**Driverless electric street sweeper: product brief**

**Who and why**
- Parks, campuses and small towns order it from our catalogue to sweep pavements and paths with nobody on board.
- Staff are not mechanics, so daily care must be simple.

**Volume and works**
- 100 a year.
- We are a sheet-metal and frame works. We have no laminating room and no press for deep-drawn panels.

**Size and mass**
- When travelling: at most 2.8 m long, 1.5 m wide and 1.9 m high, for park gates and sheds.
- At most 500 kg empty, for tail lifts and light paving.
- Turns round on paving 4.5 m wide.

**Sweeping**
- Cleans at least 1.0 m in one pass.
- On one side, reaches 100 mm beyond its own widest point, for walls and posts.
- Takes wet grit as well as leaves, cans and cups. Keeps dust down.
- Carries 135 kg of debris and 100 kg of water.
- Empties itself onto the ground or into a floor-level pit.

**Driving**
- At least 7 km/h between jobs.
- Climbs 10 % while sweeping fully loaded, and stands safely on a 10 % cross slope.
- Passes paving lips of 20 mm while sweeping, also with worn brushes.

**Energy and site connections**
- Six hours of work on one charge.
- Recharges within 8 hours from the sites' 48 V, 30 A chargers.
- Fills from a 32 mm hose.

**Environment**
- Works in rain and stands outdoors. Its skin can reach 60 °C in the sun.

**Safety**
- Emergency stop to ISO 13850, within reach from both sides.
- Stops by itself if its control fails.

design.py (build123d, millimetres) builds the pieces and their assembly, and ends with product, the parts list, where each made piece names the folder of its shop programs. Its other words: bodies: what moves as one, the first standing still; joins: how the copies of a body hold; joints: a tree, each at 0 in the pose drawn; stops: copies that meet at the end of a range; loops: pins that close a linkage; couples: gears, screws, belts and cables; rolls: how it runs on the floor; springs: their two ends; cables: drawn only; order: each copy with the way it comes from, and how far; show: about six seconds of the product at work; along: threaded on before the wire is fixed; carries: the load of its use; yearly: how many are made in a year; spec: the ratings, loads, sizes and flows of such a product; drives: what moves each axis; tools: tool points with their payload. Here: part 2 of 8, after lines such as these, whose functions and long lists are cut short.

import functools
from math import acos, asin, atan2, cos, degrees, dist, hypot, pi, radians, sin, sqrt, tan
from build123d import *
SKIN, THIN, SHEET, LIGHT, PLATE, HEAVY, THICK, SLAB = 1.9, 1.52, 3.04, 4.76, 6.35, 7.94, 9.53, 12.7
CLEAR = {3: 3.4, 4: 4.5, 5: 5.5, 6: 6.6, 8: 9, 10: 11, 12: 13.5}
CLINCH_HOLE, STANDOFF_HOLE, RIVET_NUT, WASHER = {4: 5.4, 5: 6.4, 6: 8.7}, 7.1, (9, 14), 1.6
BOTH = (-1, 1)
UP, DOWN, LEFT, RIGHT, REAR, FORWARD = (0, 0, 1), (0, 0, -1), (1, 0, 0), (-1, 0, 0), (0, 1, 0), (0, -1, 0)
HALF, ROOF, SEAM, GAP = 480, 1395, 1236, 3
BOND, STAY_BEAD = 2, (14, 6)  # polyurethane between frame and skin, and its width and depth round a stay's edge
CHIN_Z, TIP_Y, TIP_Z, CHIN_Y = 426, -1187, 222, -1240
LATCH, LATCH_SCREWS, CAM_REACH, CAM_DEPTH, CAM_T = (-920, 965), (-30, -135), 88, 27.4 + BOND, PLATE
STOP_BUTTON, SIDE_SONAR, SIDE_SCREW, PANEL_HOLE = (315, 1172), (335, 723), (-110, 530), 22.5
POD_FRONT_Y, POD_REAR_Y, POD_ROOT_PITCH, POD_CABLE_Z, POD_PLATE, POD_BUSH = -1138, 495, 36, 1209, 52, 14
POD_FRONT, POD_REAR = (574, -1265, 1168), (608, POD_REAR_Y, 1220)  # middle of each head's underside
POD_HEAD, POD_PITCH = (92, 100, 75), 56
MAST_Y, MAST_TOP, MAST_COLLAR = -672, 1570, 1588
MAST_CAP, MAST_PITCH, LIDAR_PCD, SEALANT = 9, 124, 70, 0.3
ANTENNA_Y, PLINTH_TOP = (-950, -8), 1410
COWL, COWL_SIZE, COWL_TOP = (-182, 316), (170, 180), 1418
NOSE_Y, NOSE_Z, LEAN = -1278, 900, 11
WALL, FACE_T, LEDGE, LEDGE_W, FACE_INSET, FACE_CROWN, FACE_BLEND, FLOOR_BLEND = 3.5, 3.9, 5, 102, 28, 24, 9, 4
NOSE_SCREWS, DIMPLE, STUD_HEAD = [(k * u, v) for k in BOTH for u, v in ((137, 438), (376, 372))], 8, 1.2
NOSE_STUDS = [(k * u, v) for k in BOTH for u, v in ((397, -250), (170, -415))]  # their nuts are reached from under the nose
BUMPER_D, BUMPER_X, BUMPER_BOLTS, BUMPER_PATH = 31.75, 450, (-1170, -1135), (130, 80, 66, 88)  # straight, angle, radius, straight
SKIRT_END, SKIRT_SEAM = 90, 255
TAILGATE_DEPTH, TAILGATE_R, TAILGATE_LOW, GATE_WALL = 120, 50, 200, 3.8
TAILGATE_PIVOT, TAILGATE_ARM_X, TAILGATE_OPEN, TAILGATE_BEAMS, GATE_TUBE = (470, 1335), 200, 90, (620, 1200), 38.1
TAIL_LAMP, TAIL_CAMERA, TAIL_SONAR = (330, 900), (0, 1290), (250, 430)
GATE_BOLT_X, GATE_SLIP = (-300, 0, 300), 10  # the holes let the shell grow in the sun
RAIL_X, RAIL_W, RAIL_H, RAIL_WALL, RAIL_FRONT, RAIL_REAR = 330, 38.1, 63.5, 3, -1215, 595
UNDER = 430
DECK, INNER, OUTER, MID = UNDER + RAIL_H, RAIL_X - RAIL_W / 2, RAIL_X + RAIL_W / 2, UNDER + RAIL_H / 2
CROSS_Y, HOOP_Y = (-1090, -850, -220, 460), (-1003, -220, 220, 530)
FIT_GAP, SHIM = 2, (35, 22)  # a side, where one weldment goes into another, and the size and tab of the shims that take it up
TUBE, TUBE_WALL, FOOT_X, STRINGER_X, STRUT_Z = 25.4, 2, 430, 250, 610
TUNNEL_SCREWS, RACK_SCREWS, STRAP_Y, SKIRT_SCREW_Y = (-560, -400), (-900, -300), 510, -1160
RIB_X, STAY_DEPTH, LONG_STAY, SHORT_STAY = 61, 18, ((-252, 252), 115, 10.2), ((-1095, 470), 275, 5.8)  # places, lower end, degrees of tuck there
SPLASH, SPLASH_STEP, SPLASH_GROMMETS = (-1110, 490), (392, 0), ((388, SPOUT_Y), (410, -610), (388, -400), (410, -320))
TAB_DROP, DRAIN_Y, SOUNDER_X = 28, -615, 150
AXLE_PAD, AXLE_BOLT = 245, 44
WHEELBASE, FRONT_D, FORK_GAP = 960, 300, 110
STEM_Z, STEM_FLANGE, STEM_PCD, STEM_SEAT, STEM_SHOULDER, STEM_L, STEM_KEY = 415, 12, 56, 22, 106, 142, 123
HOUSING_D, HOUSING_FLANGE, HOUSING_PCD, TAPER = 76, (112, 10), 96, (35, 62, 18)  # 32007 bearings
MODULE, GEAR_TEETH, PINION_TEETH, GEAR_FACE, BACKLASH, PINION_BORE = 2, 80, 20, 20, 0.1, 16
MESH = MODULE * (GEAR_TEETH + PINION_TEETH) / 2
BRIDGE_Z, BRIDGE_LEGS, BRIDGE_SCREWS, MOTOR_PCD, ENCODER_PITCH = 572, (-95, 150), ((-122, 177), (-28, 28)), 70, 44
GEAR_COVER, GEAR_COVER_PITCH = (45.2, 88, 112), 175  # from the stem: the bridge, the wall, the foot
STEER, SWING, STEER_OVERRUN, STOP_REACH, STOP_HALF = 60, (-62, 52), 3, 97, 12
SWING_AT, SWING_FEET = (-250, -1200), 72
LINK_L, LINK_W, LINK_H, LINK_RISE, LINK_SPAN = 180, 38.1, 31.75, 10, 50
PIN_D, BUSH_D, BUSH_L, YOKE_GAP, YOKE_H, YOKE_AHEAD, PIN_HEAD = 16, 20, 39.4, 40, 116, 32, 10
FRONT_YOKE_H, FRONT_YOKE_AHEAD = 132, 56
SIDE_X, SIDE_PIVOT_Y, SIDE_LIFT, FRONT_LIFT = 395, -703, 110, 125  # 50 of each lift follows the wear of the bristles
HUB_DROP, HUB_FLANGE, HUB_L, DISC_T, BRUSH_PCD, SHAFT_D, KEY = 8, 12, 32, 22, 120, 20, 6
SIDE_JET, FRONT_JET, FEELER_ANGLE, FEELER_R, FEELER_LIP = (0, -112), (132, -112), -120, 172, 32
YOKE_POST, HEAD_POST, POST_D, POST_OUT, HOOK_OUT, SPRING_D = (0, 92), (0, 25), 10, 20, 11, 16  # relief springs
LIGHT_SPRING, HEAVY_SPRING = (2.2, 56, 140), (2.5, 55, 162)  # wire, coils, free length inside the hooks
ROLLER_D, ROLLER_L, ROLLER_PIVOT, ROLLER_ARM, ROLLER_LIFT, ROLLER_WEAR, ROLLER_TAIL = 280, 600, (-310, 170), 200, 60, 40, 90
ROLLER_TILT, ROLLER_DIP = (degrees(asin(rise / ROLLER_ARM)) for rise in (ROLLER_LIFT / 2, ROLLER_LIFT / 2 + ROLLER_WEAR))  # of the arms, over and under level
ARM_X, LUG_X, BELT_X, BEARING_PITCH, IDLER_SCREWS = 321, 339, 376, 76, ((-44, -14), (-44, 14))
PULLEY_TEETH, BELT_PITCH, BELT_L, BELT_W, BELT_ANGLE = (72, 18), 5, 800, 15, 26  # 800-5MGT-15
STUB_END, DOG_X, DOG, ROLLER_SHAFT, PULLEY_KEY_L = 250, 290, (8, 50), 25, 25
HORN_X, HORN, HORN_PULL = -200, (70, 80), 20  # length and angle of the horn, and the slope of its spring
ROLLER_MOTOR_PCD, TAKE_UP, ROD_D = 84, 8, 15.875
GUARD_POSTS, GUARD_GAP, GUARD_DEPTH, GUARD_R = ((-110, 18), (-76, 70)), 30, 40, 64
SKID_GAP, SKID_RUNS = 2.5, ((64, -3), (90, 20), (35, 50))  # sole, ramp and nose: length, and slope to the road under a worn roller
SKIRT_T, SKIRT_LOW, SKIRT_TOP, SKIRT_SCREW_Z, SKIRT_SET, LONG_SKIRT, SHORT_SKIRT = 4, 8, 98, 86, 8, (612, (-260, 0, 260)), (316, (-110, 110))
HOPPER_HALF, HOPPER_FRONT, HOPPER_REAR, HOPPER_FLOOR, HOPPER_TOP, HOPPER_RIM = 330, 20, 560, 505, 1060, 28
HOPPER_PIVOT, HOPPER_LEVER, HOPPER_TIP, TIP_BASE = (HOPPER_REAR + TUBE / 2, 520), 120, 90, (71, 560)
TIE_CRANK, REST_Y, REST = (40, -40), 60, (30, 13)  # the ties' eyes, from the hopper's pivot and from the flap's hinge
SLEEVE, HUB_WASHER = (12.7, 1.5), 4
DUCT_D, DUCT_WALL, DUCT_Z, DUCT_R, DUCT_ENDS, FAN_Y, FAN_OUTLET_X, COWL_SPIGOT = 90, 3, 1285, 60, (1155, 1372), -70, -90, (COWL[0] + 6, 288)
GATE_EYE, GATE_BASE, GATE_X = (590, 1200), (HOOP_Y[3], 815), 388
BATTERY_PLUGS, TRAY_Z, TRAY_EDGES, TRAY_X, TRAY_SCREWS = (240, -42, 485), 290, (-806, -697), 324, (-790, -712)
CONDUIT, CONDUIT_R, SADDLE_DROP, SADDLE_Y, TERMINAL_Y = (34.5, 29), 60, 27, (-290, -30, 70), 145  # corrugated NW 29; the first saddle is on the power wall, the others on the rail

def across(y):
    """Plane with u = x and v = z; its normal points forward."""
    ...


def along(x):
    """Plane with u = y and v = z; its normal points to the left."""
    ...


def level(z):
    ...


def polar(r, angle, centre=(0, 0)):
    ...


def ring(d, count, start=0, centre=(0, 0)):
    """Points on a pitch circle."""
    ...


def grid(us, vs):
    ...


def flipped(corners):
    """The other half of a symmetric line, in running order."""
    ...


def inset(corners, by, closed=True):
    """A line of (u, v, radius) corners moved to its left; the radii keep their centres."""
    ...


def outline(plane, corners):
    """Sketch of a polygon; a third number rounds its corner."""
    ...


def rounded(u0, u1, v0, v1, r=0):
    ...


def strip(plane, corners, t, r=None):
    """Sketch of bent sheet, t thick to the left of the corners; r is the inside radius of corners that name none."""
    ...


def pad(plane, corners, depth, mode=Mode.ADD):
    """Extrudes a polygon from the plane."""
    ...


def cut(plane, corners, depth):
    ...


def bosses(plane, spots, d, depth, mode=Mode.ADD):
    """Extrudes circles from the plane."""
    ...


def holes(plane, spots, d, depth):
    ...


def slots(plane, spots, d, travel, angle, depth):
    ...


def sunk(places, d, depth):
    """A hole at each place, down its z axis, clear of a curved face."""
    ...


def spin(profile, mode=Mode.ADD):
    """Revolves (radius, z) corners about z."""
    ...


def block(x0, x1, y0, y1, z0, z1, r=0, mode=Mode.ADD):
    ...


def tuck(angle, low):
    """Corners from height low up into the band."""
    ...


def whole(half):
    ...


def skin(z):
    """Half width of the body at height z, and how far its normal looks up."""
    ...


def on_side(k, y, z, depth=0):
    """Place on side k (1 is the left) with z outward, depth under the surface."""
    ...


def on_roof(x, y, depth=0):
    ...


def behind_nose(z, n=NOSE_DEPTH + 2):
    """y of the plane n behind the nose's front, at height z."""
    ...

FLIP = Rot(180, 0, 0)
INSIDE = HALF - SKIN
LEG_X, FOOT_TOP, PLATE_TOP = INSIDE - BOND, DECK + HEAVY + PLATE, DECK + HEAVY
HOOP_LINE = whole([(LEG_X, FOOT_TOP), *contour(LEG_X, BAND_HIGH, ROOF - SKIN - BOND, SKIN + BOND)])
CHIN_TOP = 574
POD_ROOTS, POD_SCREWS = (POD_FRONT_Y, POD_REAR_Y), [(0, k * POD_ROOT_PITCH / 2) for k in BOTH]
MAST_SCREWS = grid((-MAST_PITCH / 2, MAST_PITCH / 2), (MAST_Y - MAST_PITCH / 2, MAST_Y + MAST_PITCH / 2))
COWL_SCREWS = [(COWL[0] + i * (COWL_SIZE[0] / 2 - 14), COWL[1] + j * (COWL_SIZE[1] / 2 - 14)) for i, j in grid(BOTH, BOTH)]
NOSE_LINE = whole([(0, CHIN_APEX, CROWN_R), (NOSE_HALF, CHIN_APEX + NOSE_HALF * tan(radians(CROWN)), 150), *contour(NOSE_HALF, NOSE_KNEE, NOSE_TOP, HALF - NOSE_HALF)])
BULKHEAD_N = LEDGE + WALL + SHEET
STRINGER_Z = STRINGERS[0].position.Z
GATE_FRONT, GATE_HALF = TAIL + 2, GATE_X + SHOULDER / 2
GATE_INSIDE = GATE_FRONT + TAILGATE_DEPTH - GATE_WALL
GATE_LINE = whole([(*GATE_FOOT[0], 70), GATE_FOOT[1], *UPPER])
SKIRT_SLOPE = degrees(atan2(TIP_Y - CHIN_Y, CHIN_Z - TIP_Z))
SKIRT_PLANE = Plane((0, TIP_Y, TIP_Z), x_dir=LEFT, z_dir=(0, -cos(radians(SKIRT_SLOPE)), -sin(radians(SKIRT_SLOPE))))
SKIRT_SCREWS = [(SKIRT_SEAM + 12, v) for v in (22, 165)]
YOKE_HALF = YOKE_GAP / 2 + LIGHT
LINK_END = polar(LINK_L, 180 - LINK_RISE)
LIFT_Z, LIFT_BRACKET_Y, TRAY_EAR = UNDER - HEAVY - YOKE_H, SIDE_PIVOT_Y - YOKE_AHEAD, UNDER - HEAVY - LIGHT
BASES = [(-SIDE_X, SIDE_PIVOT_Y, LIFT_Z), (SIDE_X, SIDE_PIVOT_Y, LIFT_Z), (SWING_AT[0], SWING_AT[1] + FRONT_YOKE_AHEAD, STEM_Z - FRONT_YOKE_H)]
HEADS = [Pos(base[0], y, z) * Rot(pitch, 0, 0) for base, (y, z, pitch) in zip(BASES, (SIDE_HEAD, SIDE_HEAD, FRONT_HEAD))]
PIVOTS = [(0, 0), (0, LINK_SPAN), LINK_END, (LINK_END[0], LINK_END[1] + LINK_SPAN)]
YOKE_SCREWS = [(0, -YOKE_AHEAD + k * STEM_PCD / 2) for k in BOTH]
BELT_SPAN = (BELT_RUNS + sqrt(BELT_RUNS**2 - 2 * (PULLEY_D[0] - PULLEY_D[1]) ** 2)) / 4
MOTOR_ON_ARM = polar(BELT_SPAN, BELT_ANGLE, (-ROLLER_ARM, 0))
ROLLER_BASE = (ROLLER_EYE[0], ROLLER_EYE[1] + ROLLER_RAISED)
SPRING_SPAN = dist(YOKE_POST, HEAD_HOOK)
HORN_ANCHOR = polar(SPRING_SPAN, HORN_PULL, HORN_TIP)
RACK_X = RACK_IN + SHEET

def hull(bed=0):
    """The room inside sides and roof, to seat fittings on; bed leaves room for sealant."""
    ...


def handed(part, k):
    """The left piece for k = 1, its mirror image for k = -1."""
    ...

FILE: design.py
@functools.cache
def make_chin(k):
    """Closes the corner under the surround; its flange is bonded inside the side."""
    low, high, inner = Vector(INSIDE, CHIN_Y, CHIN_Z), Vector(INSIDE, behind_nose(CHIN_TOP - 4) + 1, CHIN_TOP - 4), Vector(300, behind_nose(CHIN_Z) + 1, CHIN_Z)
    web = Plane(low, x_dir=high - low, z_dir=(high - low).cross(inner - low))
    tip, toe = web.to_local_coords(inner), web.to_local_coords(low + web.x_dir.cross(Vector(LEFT)) * 22)
    with BuildPart() as chin:
        pad(web, [(0, 2 * SKIN, 1), ((high - low).length, 2 * SKIN, 1), (tip.X, tip.Y, 1)], -SKIN)
        extrude(strip(Plane(low, x_dir=web.y_dir, z_dir=web.x_dir).offset(75), [(8, 0), (0, 0), (toe.Y, toe.Z)], SKIN), 65)
    return handed(chin.part, k)


@functools.cache
def make_corner_skirt():
    with BuildPart() as skirt:
        edge = lambda v: (skin(TIP_Z + v * cos(radians(SKIRT_SLOPE)))[0] - SKIN - 0.05, v)
        notch = BUMPER_X - BUMPER_D / 2 - 6
        pad(Plane.XY, [(SKIRT_SEAM, 0), *map(edge, (0, 55, 110, 168)), (notch, 168, 5), (notch, 200), (SKIRT_SEAM, 200)], -SKIN)
        holes(Plane.XY, SKIRT_SCREWS, CLEAR[5], -SKIN)
    return skirt.part


@functools.cache
def make_centre_skirt():
    """Laps behind the corner skirt; its flange is screwed under the left bumper's bracket."""
    with BuildPart() as skirt:
        back, seat = SKIRT_PLANE.offset(-SKIN), UNDER - HEAVY
        low, high = (back.from_local_coords((0, v)) for v in (0, 100))
        top = (low.Y + (seat - low.Z) * (high.Y - low.Y) / (high.Z - low.Z), seat)
        extrude(strip(along(SKIRT_END), [(SKIRT_SCREW_Y + 12, seat), top, (low.Y, low.Z)], SKIN), OUTER - SKIRT_END)
        holes(SKIRT_PLANE, SKIRT_SCREWS, CLINCH_HOLE[5], -10)
        holes(level(seat), [(RAIL_X, SKIRT_SCREW_Y)], CLEAR[6], -SKIN)
    return skirt.part


@functools.cache
def tailgate_form(wall, past=0):
    """The tailgate's outside, or its inside for wall = GATE_WALL; z runs rearward from the rim."""
    with BuildPart() as form:
        draft = tan(radians(3))
        loft([outline(level(z), inset(GATE_LINE, wall + z * draft)) for z in (-past, TAILGATE_DEPTH - wall)], ruled=True)
        fillet(form.faces().sort_by(Axis.Z)[-1].edges(), TAILGATE_R - wall)
    return form.part


GATE_FITTINGS = [*[(k * u, v) for u, v in (TAIL_LAMP, TAIL_SONAR) for k in BOTH], TAIL_CAMERA]


@functools.cache
def make_tailgate():
    with BuildPart() as gate:
        add(tailgate_form(0))
        add(tailgate_form(GATE_WALL, 5), mode=Mode.SUBTRACT)
        holes(level(TAILGATE_DEPTH), GATE_FITTINGS, PANEL_HOLE, -10)
        holes(level(TAILGATE_DEPTH), grid(GATE_BOLT_X, TAILGATE_BEAMS), GATE_SLIP, -10)
    return gate.part


@functools.cache
def make_mast():
    with BuildPart() as mast:
        square = lambda half, r: rounded(-half, half, MAST_Y - half, MAST_Y + half, r)
        loft([outline(level(ROOF - 8), square(86, 45)), outline(level(MAST_TOP), square(65, 35))], ruled=True)
        bosses(level(MAST_TOP), [(0, MAST_Y)], 128, MAST_COLLAR - MAST_TOP)
        with Locations((0, MAST_Y, ROOF - 8)):
            Cone(78, 56, MAST_COLLAR - MAST_CAP - ROOF + 8, align=(Align.CENTER, Align.CENTER, Align.MIN), mode=Mode.SUBTRACT)
        add(hull(SEALANT), mode=Mode.SUBTRACT)
        holes(level(MAST_COLLAR), ring(LIDAR_PCD, 3, 90, (0, MAST_Y)), CLEAR[4], -10)
        holes(level(MAST_COLLAR), [(0, MAST_Y)], 30, -10)
        sunk([on_roof(*spot) * FLIP for spot in MAST_SCREWS], 3.4, 18)
    return mast.part


def pod_head(middle):
    """A pod's head, with the seat, screw holes and cable way of the unit under it."""
    (x, y, z), (wide, long, high) = middle, POD_HEAD
    block(x - wide / 2, x + wide / 2, y - long / 2, y + long / 2, z, z + high, 8)
    holes(level(z), [(x, y + k * POD_PITCH / 2) for k in BOTH], 3.4, 18)
    holes(level(z), [(x, y)], 40, high - 15)


def pod_root(y):
    add(hull(), mode=Mode.SUBTRACT)
    sunk([on_side(1, y, POD_CABLE_Z) * Pos(*spot) * FLIP for spot in POD_SCREWS], 3.4, 18)


@functools.cache
def make_front_pod(k):
    with BuildPart() as pod:
        x, y, z = POD_FRONT
        arm = [(440, POD_FRONT_Y + 27), (440, POD_FRONT_Y - 27), (x - 32, POD_FRONT_Y - 27, 10), (x - 32, y + 45), (x + 32, y + 45), (x + 32, POD_FRONT_Y + 27, 14)]
        pad(level(POD_CABLE_Z - 28), arm, 56)
        pod_head(POD_FRONT)
        pod_root(POD_FRONT_Y)
        way = [(440, POD_FRONT_Y + 10), (440, POD_FRONT_Y - 10), (x - 14, POD_FRONT_Y - 10, 25), (x - 14, y), (x + 14, y), (x + 14, POD_FRONT_Y + 10, 30)]
        cut(level(POD_CABLE_Z - 9), way, 18)
    return handed(pod.part, k)


@functools.cache
def make_rear_pod():
    with BuildPart() as pod:
        x, y, z = POD_REAR
        inner = x - POD_HEAD[0] / 2
        pad(across(y + 38), [(420, 1177), (inner + 8, 1177, 5), (inner + 8, 1282), (490, 1282, 5), (490, SEAM - 2, 4), (420, SEAM - 2)], 76)
        pod_head(POD_REAR)
        pod_root(y)
        cut(across(y + 9), [(440, POD_CABLE_Z - 9), (500, POD_CABLE_Z - 9, 30), (inner, z + 25, 20), (x, z + 25), (x, z + 50), (inner - 12, z + 50, 30), (490, POD_CABLE_Z + 9, 20), (440, POD_CABLE_Z + 9)], 18)
    return pod.part


def plinth(half, r):
    with BuildPart() as base:
        loft([outline(level(z), rounded(-h, h, -h, h, r + h - half)) for z, h in ((ROOF - 6, half + 4), (PLINTH_TOP, half))], ruled=True)
        add(hull(SEALANT), mode=Mode.SUBTRACT)
        holes(level(PLINTH_TOP), [(0, 0)], 13, -30)
    return base.part


@functools.cache
def make_front_plinth():
    return plinth(62, 55)


@functools.cache
def make_rear_plinth():
    return plinth(88, 35)


@functools.cache
def make_cowl():
    """The exhaust hose is clamped on its spigot; the air leaves to the rear and toward the roof's middle, and rain runs off its floor."""
    with BuildPart() as room:
        (x, y), (a, b), post, wall = COWL, (size / 2 for size in COWL_SIZE), 22, 2.5
        block(x - a + post, x + a - post, y - b + wall, y + b + 1, ROOF - 30, COWL_TOP - wall)
        block(x - a + wall, x + a + 1, y - b + post, y + b - post, ROOF - 30, COWL_TOP - wall)
        add(hull(SEALANT + wall), mode=Mode.SUBTRACT)
    with BuildPart() as cowl:
        block(x - a, x + a, y - b, y + b, ROOF - 30, COWL_TOP, 12)
        add(room.part, mode=Mode.SUBTRACT)
        add(hull(SEALANT), mode=Mode.SUBTRACT)
        low = DUCT_Z + DUCT_R + 2
        bosses(level(low), [COWL_SPIGOT], DUCT_D, ROOF - 1 - low)
        holes(level(low), [COWL_SPIGOT], DUCT_D - 2 * wall, ROOF - 1 - low)
        sunk([on_roof(*spot) * FLIP for spot in COWL_SCREWS], 3.4, 17)
    return cowl.part


BUMPER_Z, BUMPER_START = UNDER - HEAVY - BUMPER_D / 2, BUMPER_BOLTS[1] + 20
BUMPER_KNEE = BUMPER_BOLTS[0] - BUMPER_PATH[0] + 10


def bumper_line(start):
    _, angle, r, tail = BUMPER_PATH
    with BuildLine() as path:
        run = Line((0, start), (0, BUMPER_KNEE))
        bend = JernArc(run @ 1, run % 1, r, -angle)
        PolarLine(bend @ 1, tail, direction=bend % 1)
    return path.line


@functools.cache
def make_bumper():
    """From its rear end forward and round the corner; turned over for the other side."""
    with BuildPart() as bumper:
        with BuildSketch(across(BUMPER_START)):
            Circle(BUMPER_D / 2)
            Circle(BUMPER_D / 2 - TUBE_WALL, mode=Mode.SUBTRACT)
        sweep(path=bumper_line(BUMPER_START))
        holes(level(-BUMPER_D), [(0, y) for y in BUMPER_BOLTS], SLEEVE[0] + 0.1, 2 * BUMPER_D)
    return bumper.part


@functools.cache
def make_sleeve(length):
    """Takes a bolt's preload across a hollow."""
    with BuildPart() as sleeve:
        spin(rounded(SLEEVE[0] / 2 - SLEEVE[1], SLEEVE[0] / 2, 0, length))
    return sleeve.part


@functools.cache
def make_earthing_strap():
    with BuildPart() as strap:
        pad(Plane.XY, rounded(-17, 17, 3 - MID, 18, 4), SKIRT_T)
        holes(Plane.XY, [(0, 0)], CLEAR[6], SKIRT_T)
    return strap.part


# ================================================================ upper frame
def tube(w, h, wall, y0, y1, r=0):
    """Box section along y, w wide and h high."""
    pad(across(y1), rounded(-w / 2, w / 2, -h / 2, h / 2, r), y1 - y0)
    cut(across(y1), rounded(wall - w / 2, w / 2 - wall, wall - h / 2, h / 2 - wall, max(r - wall, 0)), y1 - y0)


LEG_MID = LEG_X - TUBE / 2


@functools.cache
def make_hoop():
    with BuildPart() as hoop:
        extrude(strip(Plane.XZ, HOOP_LINE, TUBE), TUBE / 2, both=True)
        extrude(strip(Plane.XZ, inset(HOOP_LINE, TUBE_WALL, False), TUBE - 2 * TUBE_WALL), TUBE / 2 - TUBE_WALL, both=True, mode=Mode.SUBTRACT)
    return hoop.part


@functools.cache
def make_hoop_foot():
    with BuildPart() as foot:
        block(-16, LEG_X - FOOT_X - 0.5, -16, 16, 0, PLATE, 3)
        holes(Plane.XY, [(0, 0)], CLEAR[8], PLATE)
        holes(Plane.XY, [(LEG_MID - FOOT_X, 0)], CLEAR[6], PLATE)  # drains the leg
    return foot.part


def nose_tube(z, rear):
    """Square tube at height z whose mitred end meets the bulkhead."""
    with BuildPart() as bar:
        front = behind_nose(z, BULKHEAD_N)
        tube(TUBE, TUBE, TUBE_WALL, front - 10, rear)
        split(bisect_by=Plane((0, front, 0), z_dir=(0, cos(radians(LEAN)), -sin(radians(LEAN)))))
    return bar.part


@functools.cache
def make_stringer():
    return nose_tube(STRINGER_Z + 2.5, HOOP_Y[3] + TUBE / 2)


@functools.cache
def make_strut():
    return nose_tube(STRUT_Z, HOOP_Y[0] + TUBE / 2)


@functools.cache
def make_bulkhead():
    with BuildPart() as bulkhead:
        pad(Plane.XY, inset(NOSE_LINE, 30), SHEET)
        cut(Plane.XY, inset(NOSE_LINE, LEDGE_W + 1), SHEET)
        holes(Plane.XY, NOSE_SCREWS, CLINCH_HOLE[5], SHEET)
        holes(Plane.XY, NOSE_STUDS, 8, SHEET)
    return bulkhead.part


def plate(corners, t, *drilled):
    """A flat piece; drilled: (spots, diameter)."""
    with BuildPart() as piece:
        pad(Plane.XY, corners, t)
        for spots, d in drilled:
            holes(Plane.XY, spots, d, t)
    return piece.part


@functools.cache
def make_pod_plate(n):
    """Behind the side, where it carries a pod to the nearest hoop."""
    reach, half = HOOP_Y[3 * n] - TUBE / 2 - POD_ROOTS[n], POD_PLATE / 2
    return plate([(-30, -half, 6), (reach, -half), (reach, half), (-30, half, 6)], -PLATE, (POD_SCREWS, CLEAR[5]), ([(0, 0)], POD_BUSH))


@functools.cache
def make_gate_lug():
    """Welded against the rear hoop's front; the origin is the tailgate's pivot."""
    back, top = HOOP_Y[3] - TUBE / 2 - TAILGATE_PIVOT[0], on_roof(TAILGATE_ARM_X + 16, 0, 6 + BOND).position.Z - TAILGATE_PIVOT[1]
    return plate([(-14, -14, 13), (14, -14, 13), (back, top - 22), (back, top), (-14, top - 12, 13)], SLAB, ([(0, 0)], 8))


@functools.cache
def make_gate_arm():
    """Gooseneck round the roof's edge, running on down the tailgate as a rib."""
    y, z = TAILGATE_PIVOT
    back, low = GATE_INSIDE - GATE_TUBE - y, TAILGATE_BEAMS[0] - GATE_TUBE / 2 - z
    corners = [(-13, 13, 12), (-28, -125, 30), (back - 30, -135, 25), (back - 30, low), (back, low), (back, -95, 30), (0, -95, 10), (14, 13, 12)]
    return plate(corners, THICK, ([(0, 0)], 10.1))


@functools.cache
def make_gate_beam():
    with BuildPart() as beam:
        tube(GATE_TUBE, GATE_TUBE, 3, -GATE_HALF, GATE_HALF)
        holes(along(0), grid(GATE_BOLT_X, [0]), RIVET_NUT[0], GATE_TUBE)
    return beam.part


@functools.cache
def make_gate_eye():
    """Welded over the upper beam's end."""
    back, half = GATE_INSIDE - GATE_EYE[0] - 10, GATE_TUBE / 2
    return plate([(-15, -half, 14), (back, -half, 3), (back, half, 3), (-15, half, 14)], SLAB, ([(0, 0)], 8))


def boss(outside):
    """Stand-off with a wide foot, tapped M8 for an actuator's shoulder screw."""
    with BuildPart() as post:
        spin([(4, 0), *outside, (4, outside[-1][1])])
    return post.part


GATE_BOSS, TIP_BOSS = ([(r, 0), (r, 6), (10, length)] for r, length in ((12.5, LEG_X - TUBE - GATE_HALF), (19, OUTER + HEAVY - HOPPER_HALF - LIGHT)))


@functools.cache
def make_gate_boss():
    return boss(GATE_BOSS)


CAM_HALF, CAM_LAND, CAM_RAMP = 13, CAM_T - 2.8, 20


def cam_blank():
    with BuildPart() as blank:
        pad(Plane.XY, rounded(-14, CAM_REACH, -CAM_HALF, CAM_HALF, 5), CAM_T)
        cut(Plane.XY, rounded(-4.1, 4.1, -4.1, 4.1), CAM_T)  # on the latch's 8 mm square
    return blank.part


@functools.cache
def make_cam():
    """The ramps on its tip and edges draw the door onto the seal."""
    with BuildPart() as cam:
        add(cam_blank())
        ramp = lambda edge: whole([(edge, 0), (edge, CAM_LAND), (edge - (CAM_T - CAM_LAND) / tan(radians(CAM_RAMP)), CAM_T)])
        pad(along(-20), ramp(CAM_HALF), CAM_REACH + 30, Mode.INTERSECT)
        pad(across(20), ramp(CAM_REACH), 40, Mode.INTERSECT)
    return cam.part


# ================================================================ chassis
RAIL_HOLES = [*RACK_SCREWS, *TUNNEL_SCREWS, *SADDLE_Y[1:], STRAP_Y]


@functools.cache
def make_rail():
    with BuildPart() as rail:
        tube(RAIL_W, RAIL_H, RAIL_WALL, RAIL_FRONT, RAIL_REAR, 4)
        holes(along(-RAIL_W), grid(RAIL_HOLES, [0]), RIVET_NUT[0], 2 * RAIL_W)
        holes(Plane.XY, [(SWING_AT[0] - SWING_FEET + RAIL_X, SWING_AT[1])], CLEAR[10], RAIL_H)  # clears the tip of a screw of the swing's gearbox
    return rail.part


@functools.cache
def make_cross_member():
    with BuildPart() as member:
        tube(RAIL_W, RAIL_H, 2, -INNER, INNER, 4)
        holes(Plane.XY, [(0, 0)], CLEAR[6], -RAIL_H)  # vent
    return member.part


RIB_HALF = (CROSS_Y[1] - CROSS_Y[0] - RAIL_W) / 2


@functools.cache
def make_steering_rib():
    """One on each side of the head housing takes a kerb's moment from the plate to the cross members."""
    with BuildPart() as rib:
        tube(RAIL_W, RAIL_H, 2, -RIB_HALF, RIB_HALF, 4)
        holes(Plane.XY, [(0, 0)], CLEAR[6], -RAIL_H)  # vent
    return rib.part


def stay_line(low, angle, depth):
    return inset([*tuck(angle, low), (HALF, DECK - THIN)], SKIN + depth, False)


def stay(low, angle):
    """From the rail out to the side, which is bonded along its edge."""
    edge = stay_line(low, angle, BOND)
    return plate([*edge, (OUTER, DECK - THIN), (OUTER, UNDER + 10), (INSIDE - STAY_DEPTH - 6, UNDER + 10, 20), (edge[0][0] - STAY_DEPTH / 2, edge[0][1], 4)], LIGHT)


@functools.cache
def make_long_stay():
    return stay(*LONG_STAY[1:])


@functools.cache
def make_short_stay():
    return stay(*SHORT_STAY[1:])


@functools.cache
def make_splash_floor():
    """Shuts an electrical bay off from the brush and the tyre under it; turned over for the right."""
    (front, rear), (x, y), inner, outer = SPLASH, SPLASH_STEP, RACK_X + FIT_GAP, LEG_X
    corners = [(inner, front, 3), (outer, front, 3), (outer, rear, 3), (x, rear, 3), (x, y, 10), (inner, y, 3)]
    return plate(corners, THIN, (SPLASH_GROMMETS, 50), (grid([FOOT_X], HOOP_Y[:3]), 10))


@functools.cache
def make_side_lug():
    """Stands on the splash floor; its screw and those of the pods locate a side while the adhesive cures."""
    with BuildPart() as lug:
        low = DECK - SIDE_SCREW[1]
        extrude(strip(Plane.YZ, [(12, 0), (low, 0), (low, -25)], SHEET), 15, both=True)
        holes(Plane.XY, [(0, 0)], CLINCH_HOLE[5], -SHEET)
    return lug.part


@functools.cache
def make_hanging_tab():
    """Under the frame, for the drain cock or the sounder."""
    return plate([(-20, -20, 12), (20, -20, 12), (20, TAB_DROP), (-20, TAB_DROP)], SHEET, ([(0, 0)], PANEL_HOLE))


@functools.cache
def make_spring_lug():
    """The origin is its post; it is welded under the third cross member."""
    y, z = CROSS_Y[2] - HORN_ANCHOR[0], UNDER - HORN_ANCHOR[1]
    return plate([(-4, -18, 10), (18, -2, 10), (y + 15, z), (y - 15, z), (y - 15, z - 20, 20)], LIGHT, ([(0, 0)], POST_D + 0.2))


@functools.cache
def make_outrigger():
    return plate(rounded(RAIL_X - 10 - FOOT_X, LEG_X - FOOT_X - 3, -24, 24, 4), HEAVY, ([(0, 0)], 8))


GEAR_COVER_X, GEAR_COVER_FOOT = sum(BRIDGE_LEGS) / 2, GEAR_COVER[2] - 10
GEAR_COVER_SCREWS = grid([GEAR_COVER_X + k * GEAR_COVER_PITCH / 2 for k in BOTH], (-GEAR_COVER_FOOT, GEAR_COVER_FOOT))


def post_holes():
    return ([(0, 0)], HOUSING_D + 0.5), (ring(HOUSING_PCD, 4, 45), 8)


@functools.cache
def make_steering_plate():
    corners = rounded(BRIDGE_SCREWS[0][0] - 18, BRIDGE_SCREWS[0][1] + 18, CROSS_Y[0] + WHEELBASE - 8, CROSS_Y[1] + WHEELBASE + 8, 10)
    return plate(corners, HEAVY, *post_holes(), (grid(*BRIDGE_SCREWS), 8), (GEAR_COVER_SCREWS, 5))


@functools.cache
def make_swing_plate():
    x, y = SWING_AT
    corners = rounded(-RAIL_X - 10 - x, SWING_FEET + 16, -56, CROSS_Y[0] + 8 - y, 20)
    return plate(corners, HEAVY, *post_holes(), (grid((-SWING_FEET, SWING_FEET), [0]), 8))


@functools.cache
def make_lift_bracket():
    """Carries a side brush's yoke and one end of the battery's tray; turned over for the right."""
    inner, screws = INNER + 2 - SIDE_X, [(TRAY_X - SIDE_X, y - LIFT_BRACKET_Y) for y in TRAY_SCREWS]
    toe = TRAY_EDGES[0] - LIFT_BRACKET_Y
    corners = [(30, -45, 6), (30, 45, 6), (inner, 45, 6), (inner, toe, 6), (inner + 28, toe, 6), (inner + 45, -45, 10)]
    return plate(corners, HEAVY, (grid([0], (-STEM_PCD / 2, STEM_PCD / 2)), 8), (screws, 6))


@functools.cache
def make_bumper_bracket():
    half = (BUMPER_BOLTS[1] - BUMPER_BOLTS[0]) / 2
    return plate(rounded(RAIL_X - 12 - BUMPER_X, 16, -half - 14, half + 14, 6), HEAVY, (grid([0], (-half, half)), 8), ([(RAIL_X - BUMPER_X, SKIRT_SCREW_Y - sum(BUMPER_BOLTS) / 2)], 6))


HANGER_W, HANGER_SPLAY = 31.75, radians(12)
HANGER_TOP = UNDER - AXLE_PAD - PLATE * sin(HANGER_SPLAY)
HANGER_LEG = [(AXLE_BOLT + 36, 0, 3 * PLATE), (AXLE_BOLT + 36 + HANGER_TOP * tan(HANGER_SPLAY), HANGER_TOP)]
HANGER_LINE = flipped(HANGER_LEG) + HANGER_LEG


@functools.cache
def make_axle_hanger():
    with BuildPart() as hanger:
        extrude(strip(Plane.YZ, HANGER_LINE, PLATE), HANGER_W / 2, both=True)
        holes(Plane.XY, grid([0], (-AXLE_BOLT, AXLE_BOLT)), CLEAR[10], PLATE)
    return hanger.part


@functools.cache
def make_hanger_web():
    """Keeps the hanger from swaying when a wheel meets a kerb."""
    corners = inset(HANGER_LINE, PLATE / 2, False)
    return plate([(*corners[0], 4), *corners[1:3], (*corners[3], 4)], SHEET)


@functools.cache
def make_steering_stop():
    """Behind the steering post, and behind the swing post."""
    return plate([(-STOP_HALF, STEM_Z - SLAB, 2), (STOP_HALF, STEM_Z - SLAB, 2), (STOP_HALF, UNDER), (-STOP_HALF, UNDER)], HEAVY)


@functools.cache
def make_roller_hanger():
    top = UNDER - ROLLER_PIVOT[1]
    return plate([(-20, -22, 18), (24, -22, 18), (-4, 70, 100), (-40, top), (-100, top), (-26, 45, 100)], HEAVY, ([(0, 0)], CLEAR[8]))


@functools.cache
def make_roller_lug():
    top = UNDER - ROLLER_BASE[1]
    return plate([(-13, -13, 11), (13, -13, 11), (25, top), (-25, top)], HEAVY, ([(0, 0)], 8))


@functools.cache
def make_hopper_lug():
    """Hooks over the rail's end, where it anchors a tie of the flap."""
    low, end, (y, z) = DECK - HOPPER_PIVOT[1], RAIL_REAR - HOPPER_PIVOT[0], TIE_CRANK
    corners = [(-17, low), (end, low), (end, z - 14, 5), (y + 14, z - 14, 13), (y + 14, z + 14, 15), (12, 17, 15), (-17, 17, 15)]
    return plate(corners, HEAVY, ([(0, 0)], CLEAR[8]), ([TIE_CRANK], 8))


@functools.cache
def make_tip_lug():
    low = UNDER + 12 - TIP_BASE[1]
    return plate([(-50, low, 5), (24, low, 5), (13, 13, 11), (-13, 13, 11)], HEAVY, ([(0, 0)], 8))


# ================================================================ steering and swing
HOUSING_LOW = STEM_Z + STEM_FLANGE + 2 - PLATE_TOP
CUP_LOW, CUP_HIGH = STEM_Z + STEM_SEAT + TAPER[2] - PLATE_TOP, HOUSING_FLANGE[1] - TAPER[2]
NUT_Z = PLATE_TOP + HOUSING_FLANGE[1] - STEM_Z
STEM_THREAD = (NUT_Z - 2, STEM_SHOULDER)  # M35 x 1.5 for a KM7 lock nut
STEM_TOP_D, STEM_KEY_SIZE, MAGNET, MAGNET_RISE = 28, (8, 7, 32), (6, 3), 8  # DIN 6885 key; the magnet stands clear of the steel
STEM_OUTSIDE = [
    (37, 0), (37.5, 0.5), (37.5, STEM_FLANGE), (21, STEM_FLANGE), (21, STEM_SEAT - 1), (20.5, STEM_SEAT), (18.3, STEM_SEAT), (17.51, STEM_SEAT + 0.8), (17.51, STEM_SEAT + 20),
    (17.49, STEM_SEAT + 20.5), (17.49, STEM_SHOULDER - 1.2), (16.3, STEM_SHOULDER), (13.99, STEM_SHOULDER), (13.99, STEM_L - 1), (13, STEM_L),
]
HOUSING_OUTSIDE = [(HOUSING_D / 2 - 1, HOUSING_LOW), (HOUSING_D / 2, HOUSING_LOW + 1), (HOUSING_D / 2, 0), (HOUSING_FLANGE[0] / 2, 0), (HOUSING_FLANGE[0] / 2, HOUSING_FLANGE[1] - 0.5), (HOUSING_FLANGE[0] / 2 - 0.5, HOUSING_FLANGE[1])]
CUP_SEAT = TAPER[1] / 2 - 0.03  # press fit in aluminium
HOUSING_INSIDE = [(31.7, HOUSING_LOW), (CUP_SEAT, HOUSING_LOW + 0.7), (CUP_SEAT, CUP_LOW), (27.5, CUP_LOW), (27.5, CUP_HIGH), (CUP_SEAT, CUP_HIGH), (CUP_SEAT, HOUSING_FLANGE[1] - 0.7), (31.7, HOUSING_FLANGE[1])]
KEY_DEPTH, KEY_TOP = {6: 3.5, 8: 4}, {5: 2.3, 6: 2.8, 8: 3.3}  # DIN 6885, by the width


def turned(outside, inside=None):
    """Revolves an outside and a bore, both listed with z rising."""
    spin(outside + (inside[::-1] if inside else [(0, outside[-1][1]), (0, outside[0][1])]))


def bore(d, z0, z1, lead=0.5):
    return [(d / 2 + lead, z0), (d / 2, z0 + lead), (d / 2, z1 - lead), (d / 2 + lead, z1)]


def keyway(d, w, z0, z1, mode=Mode.SUBTRACT):
    block(0, d / 2 + KEY_TOP[w], -w / 2, w / 2, z0, z1, mode=mode)


def key_seat(d, w, length, z):
    cut(along(d / 2 - KEY_DEPTH[w]), rounded(-w / 2, w / 2, z - length / 2, z + length / 2, w / 2), w)


@functools.cache
def make_stem():
    with BuildPart() as stem:
        turned(STEM_OUTSIDE)
        holes(Plane.XY, ring(STEM_PCD, 4), 8, STEM_FLANGE)
        holes(level(STEM_L), [(0, 0)], MAGNET[0] + 0.1, -MAGNET[1])
        key_seat(STEM_TOP_D, STEM_KEY_SIZE[0], STEM_KEY_SIZE[2], STEM_KEY)
    return stem.part


HOLDER_OUTSIDE = [(2.7, 0.2 - MAGNET[1]), (3, 0.5 - MAGNET[1]), (3, 0), (7, 0), (7, MAGNET_RISE - 0.5), (6.5, MAGNET_RISE)]


@functools.cache
def make_magnet_holder():
    with BuildPart() as holder:
        turned(HOLDER_OUTSIDE)
        holes(level(MAGNET_RISE), [(0, 0)], MAGNET[0] + 0.1, -MAGNET[1])
    return holder.part


@functools.cache
def make_head_housing():
    with BuildPart() as housing:
        turned(HOUSING_OUTSIDE, HOUSING_INSIDE)
        holes(Plane.XY, ring(HOUSING_PCD, 4, 45), CLEAR[8], HOUSING_FLANGE[1])
    return housing.part

def gear_blank(teeth, face, hub):
    tip = MODULE * (teeth + 2) / 2
    return [(tip - 0.2, 0), (tip, 0.2), (tip, face - 0.2), (tip - 0.2, face), (hub / 2, face), (hub / 2, face + 13.5), (hub / 2 - 0.5, face + 14)]


def toothed(teeth):
    """Sketch of involute teeth of 20 degrees; one stands on the x axis."""
    pitch = MODULE * teeth / 2
    base, root, tip = pitch * cos(radians(20)), pitch - 1.25 * MODULE, pitch + MODULE
    involute = lambda r: sqrt((r / base) ** 2 - 1) - atan2(sqrt(r * r - base * base), base)
    half = lambda r: degrees((pi * MODULE / 2 - BACKLASH) / 2 / pitch + involute(pitch) - involute(max(r, base)))
    edges, step = [], 360 / teeth
    for n in range(teeth):
        at = lambda r, k, n=n: polar(r, n * step + k * half(r))
        for k in BOTH:
            edges.append(Edge.make_three_point_arc(at(max(base, root), k), at(pitch, k), at(tip, k)))
            edges += [Edge.make_line(at(root, k), at(base, k))] if root < base else []
        edges += [Edge.make_three_point_arc(at(tip, -1), at(tip, 0), at(tip, 1)), Edge.make_three_point_arc(at(root, 1), polar(root, (n + 0.5) * step), at(root, -1, (n + 1) % teeth))]
    return Face(Wire(edges))


GEAR_OUTSIDE, PINION_OUTSIDE = gear_blank(GEAR_TEETH, GEAR_FACE, 50), gear_blank(PINION_TEETH, GEAR_FACE + 2, 32)
GEAR_HOLES = ring(100, 6, 30)


def gear(outside, teeth, d, key):
    face, length = outside[3][1], outside[-1][1]
    extrude(toothed(teeth), face, dir=UP)
    turned(outside[-3:])
    spin(bore(d, 0, length) + [(0, length), (0, 0)], Mode.SUBTRACT)
    keyway(d, key, 0, length)
    holes(Plane.XZ, [(0, face + 7)], 6, -30)


@functools.cache
def make_gear():
    with BuildPart() as wheel:
        gear(GEAR_OUTSIDE, GEAR_TEETH, STEM_TOP_D, STEM_KEY_SIZE[0])
        holes(Plane.XY, GEAR_HOLES, 25, GEAR_FACE)
    return wheel.part


@functools.cache
def make_pinion():
    with BuildPart() as pinion:
        gear(PINION_OUTSIDE, PINION_TEETH, PINION_BORE, 5)
    return pinion.part


@functools.cache
def make_bridge():
    with BuildPart() as bridge:
        (a, b), (xs, ys), top = BRIDGE_LEGS, BRIDGE_SCREWS, BRIDGE_Z - PLATE_TOP
        extrude(strip(Plane.XZ, [(xs[0] - 15, 0), (a, 0), (a, top), (b, top), (b, 0), (xs[1] + 15, 0)], LIGHT), 45, both=True)
        holes(Plane.XY, grid(xs, ys), CLEAR[8], LIGHT)
        holes(level(top), [(MESH, 0)], 50.2, LIGHT)
        holes(level(top), ring(MOTOR_PCD, 4, 45, (MESH, 0)), CLEAR[6], LIGHT)
        holes(level(top), [(0, 0)], 20.5, LIGHT)
        holes(level(top), ring(ENCODER_PITCH, 2), 4, LIGHT)
    return bridge.part


@functools.cache
def make_gear_cover():
    """One closes each open side of the bridge round the greased gears."""
    with BuildPart() as cover:
        (near, wall, foot), top, half = GEAR_COVER, BRIDGE_Z - PLATE_TOP, (BRIDGE_LEGS[1] - BRIDGE_LEGS[0]) / 2 + 4
        extrude(strip(Plane.YZ, [(near, top), (wall, top), (wall, 0), (foot, 0)], THIN), half - 2 * THIN, both=True)
        extrude(strip(level(4), [(-half, near), (-half, wall), (half, wall), (half, near)], THIN), top - 7)
        holes(Plane.XY, grid((-GEAR_COVER_PITCH / 2, GEAR_COVER_PITCH / 2), [GEAR_COVER_FOOT]), CLEAR[5], THIN)
    return cover.part


def horn(x, travel):
    """Corners of a horn on a plate's edge at x; it meets the stop behind the post after so many degrees."""
    angle = 90 - travel
    at = lambda r, off: polar(off, angle - 90, polar(r, angle))
    root = at((x - STOP_HALF * sin(radians(angle))) / cos(radians(angle)), STOP_HALF)
    return [(x, -30, 10), (*at(STOP_REACH + 11, 30), 5), (*at(STOP_REACH + 11, STOP_HALF), 2), (*root, 4)]


@functools.cache
def make_fork_crown():
    """Its horns meet the stop just beyond the steering's travel."""
    x = FORK_GAP / 2 + HEAVY + 5
    return plate(whole([(x, -54, 6), *horn(x, STEER + STEER_OVERRUN), (x, 54, 6)]), -SLAB, (ring(STEM_PCD, 4), CLEAR[8]))


@functools.cache
def make_fork_leg():
    """The origin is the wheel's axle."""
    top = STEM_Z - SLAB - FRONT_D / 2
    return plate([(-24, -24, 20), (24, -24, 20), (50, top - 40, 60), (50, top), (-50, top), (-50, top - 40, 60)], HEAVY, ([(0, 0)], CLEAR[10]))


WHEEL_BEARING = 36  # inner faces of the two 6204 bearings, from the middle
AXLE_OUTSIDE = [(9.3, -FORK_GAP / 2), (10.005, 0.7 - FORK_GAP / 2), (10.005, -WHEEL_BEARING), (12.5, -WHEEL_BEARING), (12.5, WHEEL_BEARING), (10.005, WHEEL_BEARING), (10.005, FORK_GAP / 2 - 0.7), (9.3, FORK_GAP / 2)]
SPACER_L = FORK_GAP / 2 - WHEEL_BEARING - 14
SPACER_OUTSIDE = [(12.2, 0), (12.5, 0.3), (12.5, SPACER_L - 0.3), (12.2, SPACER_L)]
TAP_DEPTH = 22


@functools.cache
def make_front_axle():
    with BuildPart() as axle:
        turned(AXLE_OUTSIDE)
        for k in BOTH:
            holes(level(k * FORK_GAP / 2), [(0, 0)], 10, -k * TAP_DEPTH)
    return axle.part


@functools.cache
def make_spacer():
    with BuildPart() as spacer:
        turned(SPACER_OUTSIDE, bore(20.2, 0, SPACER_L, 0.3))
    return spacer.part


# ================================================================ brush units
YOKE_NOSE, YOKE_REAR, STEM_SCREWS = 42, 18, ring(STEM_PCD, 2, 90)  # ahead of the screws' middle, behind the pivots


@functools.cache
def make_yoke_plate():
    return plate(rounded(-YOKE_HALF - 3, YOKE_HALF + 3, -YOKE_AHEAD - YOKE_NOSE, YOKE_REAR, 2), -LIGHT, (YOKE_SCREWS, CLEAR[8]))


@functools.cache
def make_front_yoke_plate():
    """The origin is the post; its horns end the swing when a knock slips the clutch."""
    x, rear = YOKE_HALF + 3, FRONT_YOKE_AHEAD + YOKE_REAR
    right, left = ([(x, -YOKE_NOSE, 2), *horn(x, abs(travel)), (x, rear, 2)] for travel in SWING)
    return plate(left + flipped(right), -HEAVY, (STEM_SCREWS, CLEAR[8]))


def yoke_cheek(top, ahead):
    """The origin is the lower pivot."""
    front = 3 - ahead - YOKE_NOSE
    corners = [(-18, -18, 16), (YOKE_REAR, -18, 16), (YOKE_REAR, top), (front, top), (front, top - 25, 10), (-18, LINK_SPAN - 15, 30)]
    return plate(corners, LIGHT, (PIVOTS[:2], PIN_D), ([YOKE_POST], POST_D + 0.2))


@functools.cache
def make_yoke_cheek():
    return yoke_cheek(YOKE_H - LIGHT, YOKE_AHEAD)


@functools.cache
def make_front_yoke_cheek():
    return yoke_cheek(FRONT_YOKE_H - HEAVY, FRONT_YOKE_AHEAD)


LINK_OUTLINE = rounded(-LINK_L - LINK_H / 2 + 1, LINK_H / 2 - 1, 1 - LINK_H / 2, LINK_H / 2 - 1, LINK_H / 2 - 1)


@functools.cache
def make_link():
    """Its bores run along z."""
    with BuildPart() as link:
        pad(level(-LINK_W / 2), LINK_OUTLINE, LINK_W)
        holes(level(-LINK_W / 2), [(0, 0), (-LINK_L, 0)], BUSH_D, LINK_W)
    return link.part


BUSH_OUTSIDE = [(BUSH_D / 2 - 0.3, -BUSH_L / 2), (BUSH_D / 2 + 0.04, 0.6 - BUSH_L / 2), (BUSH_D / 2 + 0.04, BUSH_L / 2 - 0.6), (BUSH_D / 2 - 0.3, BUSH_L / 2)]
BUSH_INSIDE = bore(PIN_D + 0.2, -BUSH_L / 2, BUSH_L / 2, 0.4)  # closes by 0.1 in its seat; cheeks or lugs keep it from walking out
CLIP_Z, CLIP_GROOVE, PIN_TAP = -2 * YOKE_HALF - 0.8, (12, 1.35), 18  # DIN 6799 12
PIN_OUTSIDE = [(PIN_D / 2 - 1, CLIP_Z - 4.5), (PIN_D / 2 - 0.02, CLIP_Z - 3.5), (PIN_D / 2 - 0.02, 0), (11, 0), (11, PIN_HEAD - 0.5), (10.5, PIN_HEAD)]


@functools.cache
def make_bush():
    with BuildPart() as bush:
        turned(BUSH_OUTSIDE, BUSH_INSIDE)
    return bush.part


@functools.cache
def make_pin():
    """The thread in its head takes an actuator's shoulder screw, or a puller."""
    with BuildPart() as pin:
        turned(PIN_OUTSIDE)
        spin(rounded(CLIP_GROOVE[0] / 2, PIN_D, CLIP_Z - CLIP_GROOVE[1], CLIP_Z), Mode.SUBTRACT)
        holes(level(PIN_HEAD), [(0, 0)], 8, -PIN_TAP)
    return pin.part


POST_OUTSIDE, HOOK_GROOVE = [(POST_D / 2 - 0.5, -LIGHT), (POST_D / 2, 0.5 - LIGHT), (POST_D / 2, POST_OUT - 0.5), (POST_D / 2 - 0.5, POST_OUT)], (7, 3)
SPRING_L = SPRING_SPAN - POST_D - 1.6


@functools.cache
def make_spring_post():
    """Welded into a plate; a spring's hook lies in its groove."""
    with BuildPart() as post:
        turned(POST_OUTSIDE)
        spin(rounded(HOOK_GROOVE[0] / 2, POST_D, HOOK_OUT - HOOK_GROOVE[1] / 2, HOOK_OUT + HOOK_GROOVE[1] / 2), Mode.SUBTRACT)
    return post.part


def coil(wire):
    with BuildPart() as spring:
        spin(rounded(SPRING_D / 2 - wire, SPRING_D / 2, 0, SPRING_L))
    return spring.part


@functools.cache
def make_light_spring():
    """Takes about half the weight of a side head, or of the roller's frame, off its bristles."""
    return coil(LIGHT_SPRING[0])


@functools.cache
def make_heavy_spring():
    """Does the same for the front head."""
    return coil(HEAVY_SPRING[0])


def on_deck(unit, y, z=LIGHT):
    """A point on a deck's top, from that head's lower pivot."""
    p = (HEADS[unit] * Pos(0, y, z)).position - Vector(BASES[unit])
    return p.Y - LINK_END[0], p.Z - LINK_END[1]


SIDE_DECK_REAR, FRONT_DECK_REAR = 108, 120
CHEEK_HOLES = (([(0, 0), (0, LINK_SPAN)], PIN_D), ([HEAD_POST], POST_D + 0.2))


@functools.cache
def make_side_cheek():
    return plate([on_deck(0, 52), on_deck(0, SIDE_DECK_REAR - 4), (17, LINK_SPAN + 17, 15), (-20, LINK_SPAN + 17, 15)], LIGHT, *CHEEK_HOLES)


@functools.cache
def make_front_cheek():
    """Its neck passes over the brush's disc and under the bumper."""
    toe, heel, neck, top = on_deck(2, 64), on_deck(2, FRONT_DECK_REAR + 0.5), on_deck(2, FRONT_DECK_REAR + 0.5, -LIGHT), LINK_SPAN + 19
    return plate([toe, heel, (*neck, 2), (-22, neck[1], 16), (-16, -16, 15), (17, -16, 15), (17, top, 15), (toe[0] + 25, top, 30), (toe[0] - 4, toe[1] + 14, 5)], LIGHT, *CHEEK_HOLES)


def deck_holes(jet):
    return ([(0, 0)], 50.2), (ring(MOTOR_PCD, 4, 45), CLEAR[6]), ([jet], 10)


@functools.cache
def make_side_deck():
    half = [(14, SIDE_JET[1] - 14, 10), (52, -25, 50), (52, 25, 50), (32, SIDE_DECK_REAR, 6)]
    return plate(whole(half), LIGHT, *deck_holes(SIDE_JET))


FEELER_HOLES, FEELER_SCREWS = ([polar(FEELER_R - 55, angle + k * 6) for k in BOTH] for angle in (0, FEELER_ANGLE))


@functools.cache
def make_front_deck():
    tab = lambda r, k: polar(k * 23, FEELER_ANGLE + 90, polar(r, FEELER_ANGLE))
    corners = [(34, FRONT_DECK_REAR, 6), (-34, FRONT_DECK_REAR, 6), (-112, 60, 30), (-105, -70, 30), (*tab(FEELER_R - 32, -1), 5), (*tab(FEELER_R - 6, -1), 3), (*tab(FEELER_R - 6, 1), 3),
               (*tab(FEELER_R - 32, 1), 5), (55, -135, 20), (80, -162, 15), (158, -135, 40), (158, 10, 40)]
    return plate(corners, LIGHT, *deck_holes(FRONT_JET), (FEELER_SCREWS, 5))


@functools.cache
def make_feeler():
    """Hangs in front of the disc and keeps kerbs off it; x runs outward."""
    with BuildPart() as feeler:
        extrude(strip(Plane.XZ, [(FEELER_R - 67, 0), (FEELER_R, 0), (FEELER_R, -52), (FEELER_R + FEELER_LIP, -52)], LIGHT), 22, both=True)
        holes(Plane.XY, FEELER_HOLES, CLEAR[5], LIGHT)
    return feeler.part


HUB_OUTSIDE = [(19, -HUB_L), (20, 1 - HUB_L), (20, -HUB_FLANGE), (71, -HUB_FLANGE), (71, -0.5), (70.5, 0)]


@functools.cache
def make_hub():
    with BuildPart() as hub:
        turned(HUB_OUTSIDE, bore(SHAFT_D, -HUB_L, 0))
        keyway(SHAFT_D, KEY, -HUB_L, 0)
        holes(Plane.XY, ring(BRUSH_PCD, 4, 45), 8, -HUB_FLANGE)
    return hub.part


# ================================================================ roller and tunnel
BEARING_BOLTS = [(-ROLLER_ARM + k * BEARING_PITCH / 2, 0) for k in BOTH]
ROD_HALF = LUG_X - FIT_GAP
PIVOT_HALF, BUSH_SEAT = ROD_HALF - 1.6, BUSH_L - 1
ARM_NOSE, ARM_HALF = -ROLLER_ARM - 52, 26
MOTOR_SLOTS = ring(ROLLER_MOTOR_PCD, 4, 45 + BELT_ANGLE, MOTOR_ON_ARM)
GUARD_TOP = GUARD_GAP + SKIN + GUARD_DEPTH + SKIN
SKID_LINE = [polar(-SKID_RUNS[0][0] / 2, 180 - ROLLER_DIP - SKID_RUNS[0][1], polar(GUARD_R + SKID_GAP, 270 - ROLLER_DIP - SKID_RUNS[0][1], (-ROLLER_ARM, 0)))]
for length, slope in SKID_RUNS:
    SKID_LINE.append(polar(length, 180 - ROLLER_DIP - slope, SKID_LINE[-1]))


@functools.cache
def make_drive_arm():
    """The origin is the pivot; the motor slides in slots to tension the belt."""
    by_motor = lambda u, v: (*polar(v, BELT_ANGLE + 90, polar(u, BELT_ANGLE, MOTOR_ON_ARM)), 16)
    heel, toe, knee, _ = SKID_LINE
    nose = [(ARM_NOSE, 32, 40), knee, (*toe, LIGHT), heel, (-150, -ARM_HALF, 30)]
    tail = [(32, -ARM_HALF, 30), by_motor(48, -46), by_motor(48, 46), by_motor(-48, 46), (-150, 32, 40)]
    with BuildPart() as arm:
        add(plate(nose + tail, HEAVY, ([(0, 0)], TUBE + 0.2), ([(-ROLLER_ARM, 0)], 28), (BEARING_BOLTS, 8), (GUARD_POSTS, 6)))
        slots(Plane.XY, [MOTOR_ON_ARM], 50.2, TAKE_UP, BELT_ANGLE, HEAVY)
        slots(Plane.XY, MOTOR_SLOTS, CLEAR[6], TAKE_UP, BELT_ANGLE, HEAVY)
    return arm.part


@functools.cache
def make_skid():
    """Welded under the drive arm's nose, as wide as the belt's guard: a stone or a paving lip lifts the frame on it."""
    with BuildPart() as skid:
        extrude(strip(Plane.XY, SKID_LINE, LIGHT), HEAVY + GUARD_TOP - SKIN)
    return skid.part


@functools.cache
def make_lift_arm():
    stub, end = IDLER_SCREWS[0][0] - 10, ROLLER_TAIL + 13
    corners = [(stub, ARM_HALF, 8), (stub, -ARM_HALF, 8), (10, -ARM_HALF, 50), (end, -12, 10), (end, 12, 10), (10, ARM_HALF, 50)]
    return plate(corners, HEAVY, ([(0, 0)], TUBE + 0.2), ([*IDLER_SCREWS, (ROLLER_TAIL, 0)], 8))


@functools.cache
def make_idler_plate():
    """Comes off with its bearing, to change the roller."""
    corners = rounded(ARM_NOSE, IDLER_SCREWS[0][0] + 10, -ARM_HALF, ARM_HALF, 12)
    return plate(corners, HEAVY, ([(-ROLLER_ARM, 0)], 28), (BEARING_BOLTS, 8), (IDLER_SCREWS, CLEAR[8]))


@functools.cache
def make_spring_horn():
    """On the pivot tube; x runs to its post."""
    return plate([(-20, -22, 19), (HORN[0] + 11, -10, 9), (HORN[0] + 11, 10, 9), (-20, 22, 19)], LIGHT, ([(0, 0)], TUBE + 0.2), ([(HORN[0], 0)], POST_D + 0.2))


STUB_NECK, STUB_TIP = BELT_X - 12, BELT_X + 22
STUB_KEY = (STUB_NECK + STUB_TIP) / 2
STUB_OUTSIDE = [(10.5, STUB_END), (12.49, STUB_END + 4), (12.49, STUB_NECK - 0.5), (12, STUB_NECK), (9.99, STUB_NECK), (9.99, STUB_TIP - 0.8), (9.2, STUB_TIP)]


@functools.cache
def make_drive_stub():
    """Stays in its bearing with the pulley when the roller is pulled off it; its cross pin drives the roller."""
    with BuildPart() as stub:
        turned(STUB_OUTSIDE)
        key_seat(SHAFT_D, KEY, PULLEY_KEY_L, STUB_KEY)
        holes(along(-ROLLER_SHAFT), [(0, DOG_X)], DOG[0], 2 * ROLLER_SHAFT)
    return stub.part


def guard_line(big, small):
    """Six straight sides that clear the pulleys' middles by these radii."""
    flank = degrees(acos((big - small) / BELT_SPAN))
    step = (180 - flank) / 2
    front = [polar(big / cos(radians(step / 2)), BELT_ANGLE + flank + (n + 0.5) * step, (-ROLLER_ARM, 0)) for n in range(4)]
    return front + [polar(small / cos(radians(flank / 2)), BELT_ANGLE + k * flank / 2, MOTOR_ON_ARM) for k in BOTH]


@functools.cache
def make_guard_back():
    """A key reaches the motor's screws through its slots."""
    with BuildPart() as back:
        add(plate([(*corner, 8) for corner in guard_line(GUARD_R, 46)], SKIN, ([(-ROLLER_ARM, 0)], 42), (GUARD_POSTS, CLEAR[6])))
        slots(Plane.XY, [MOTOR_ON_ARM], 29, TAKE_UP, BELT_ANGLE, SKIN)
        slots(Plane.XY, MOTOR_SLOTS, 8, TAKE_UP, BELT_ANGLE, SKIN)
    return back.part
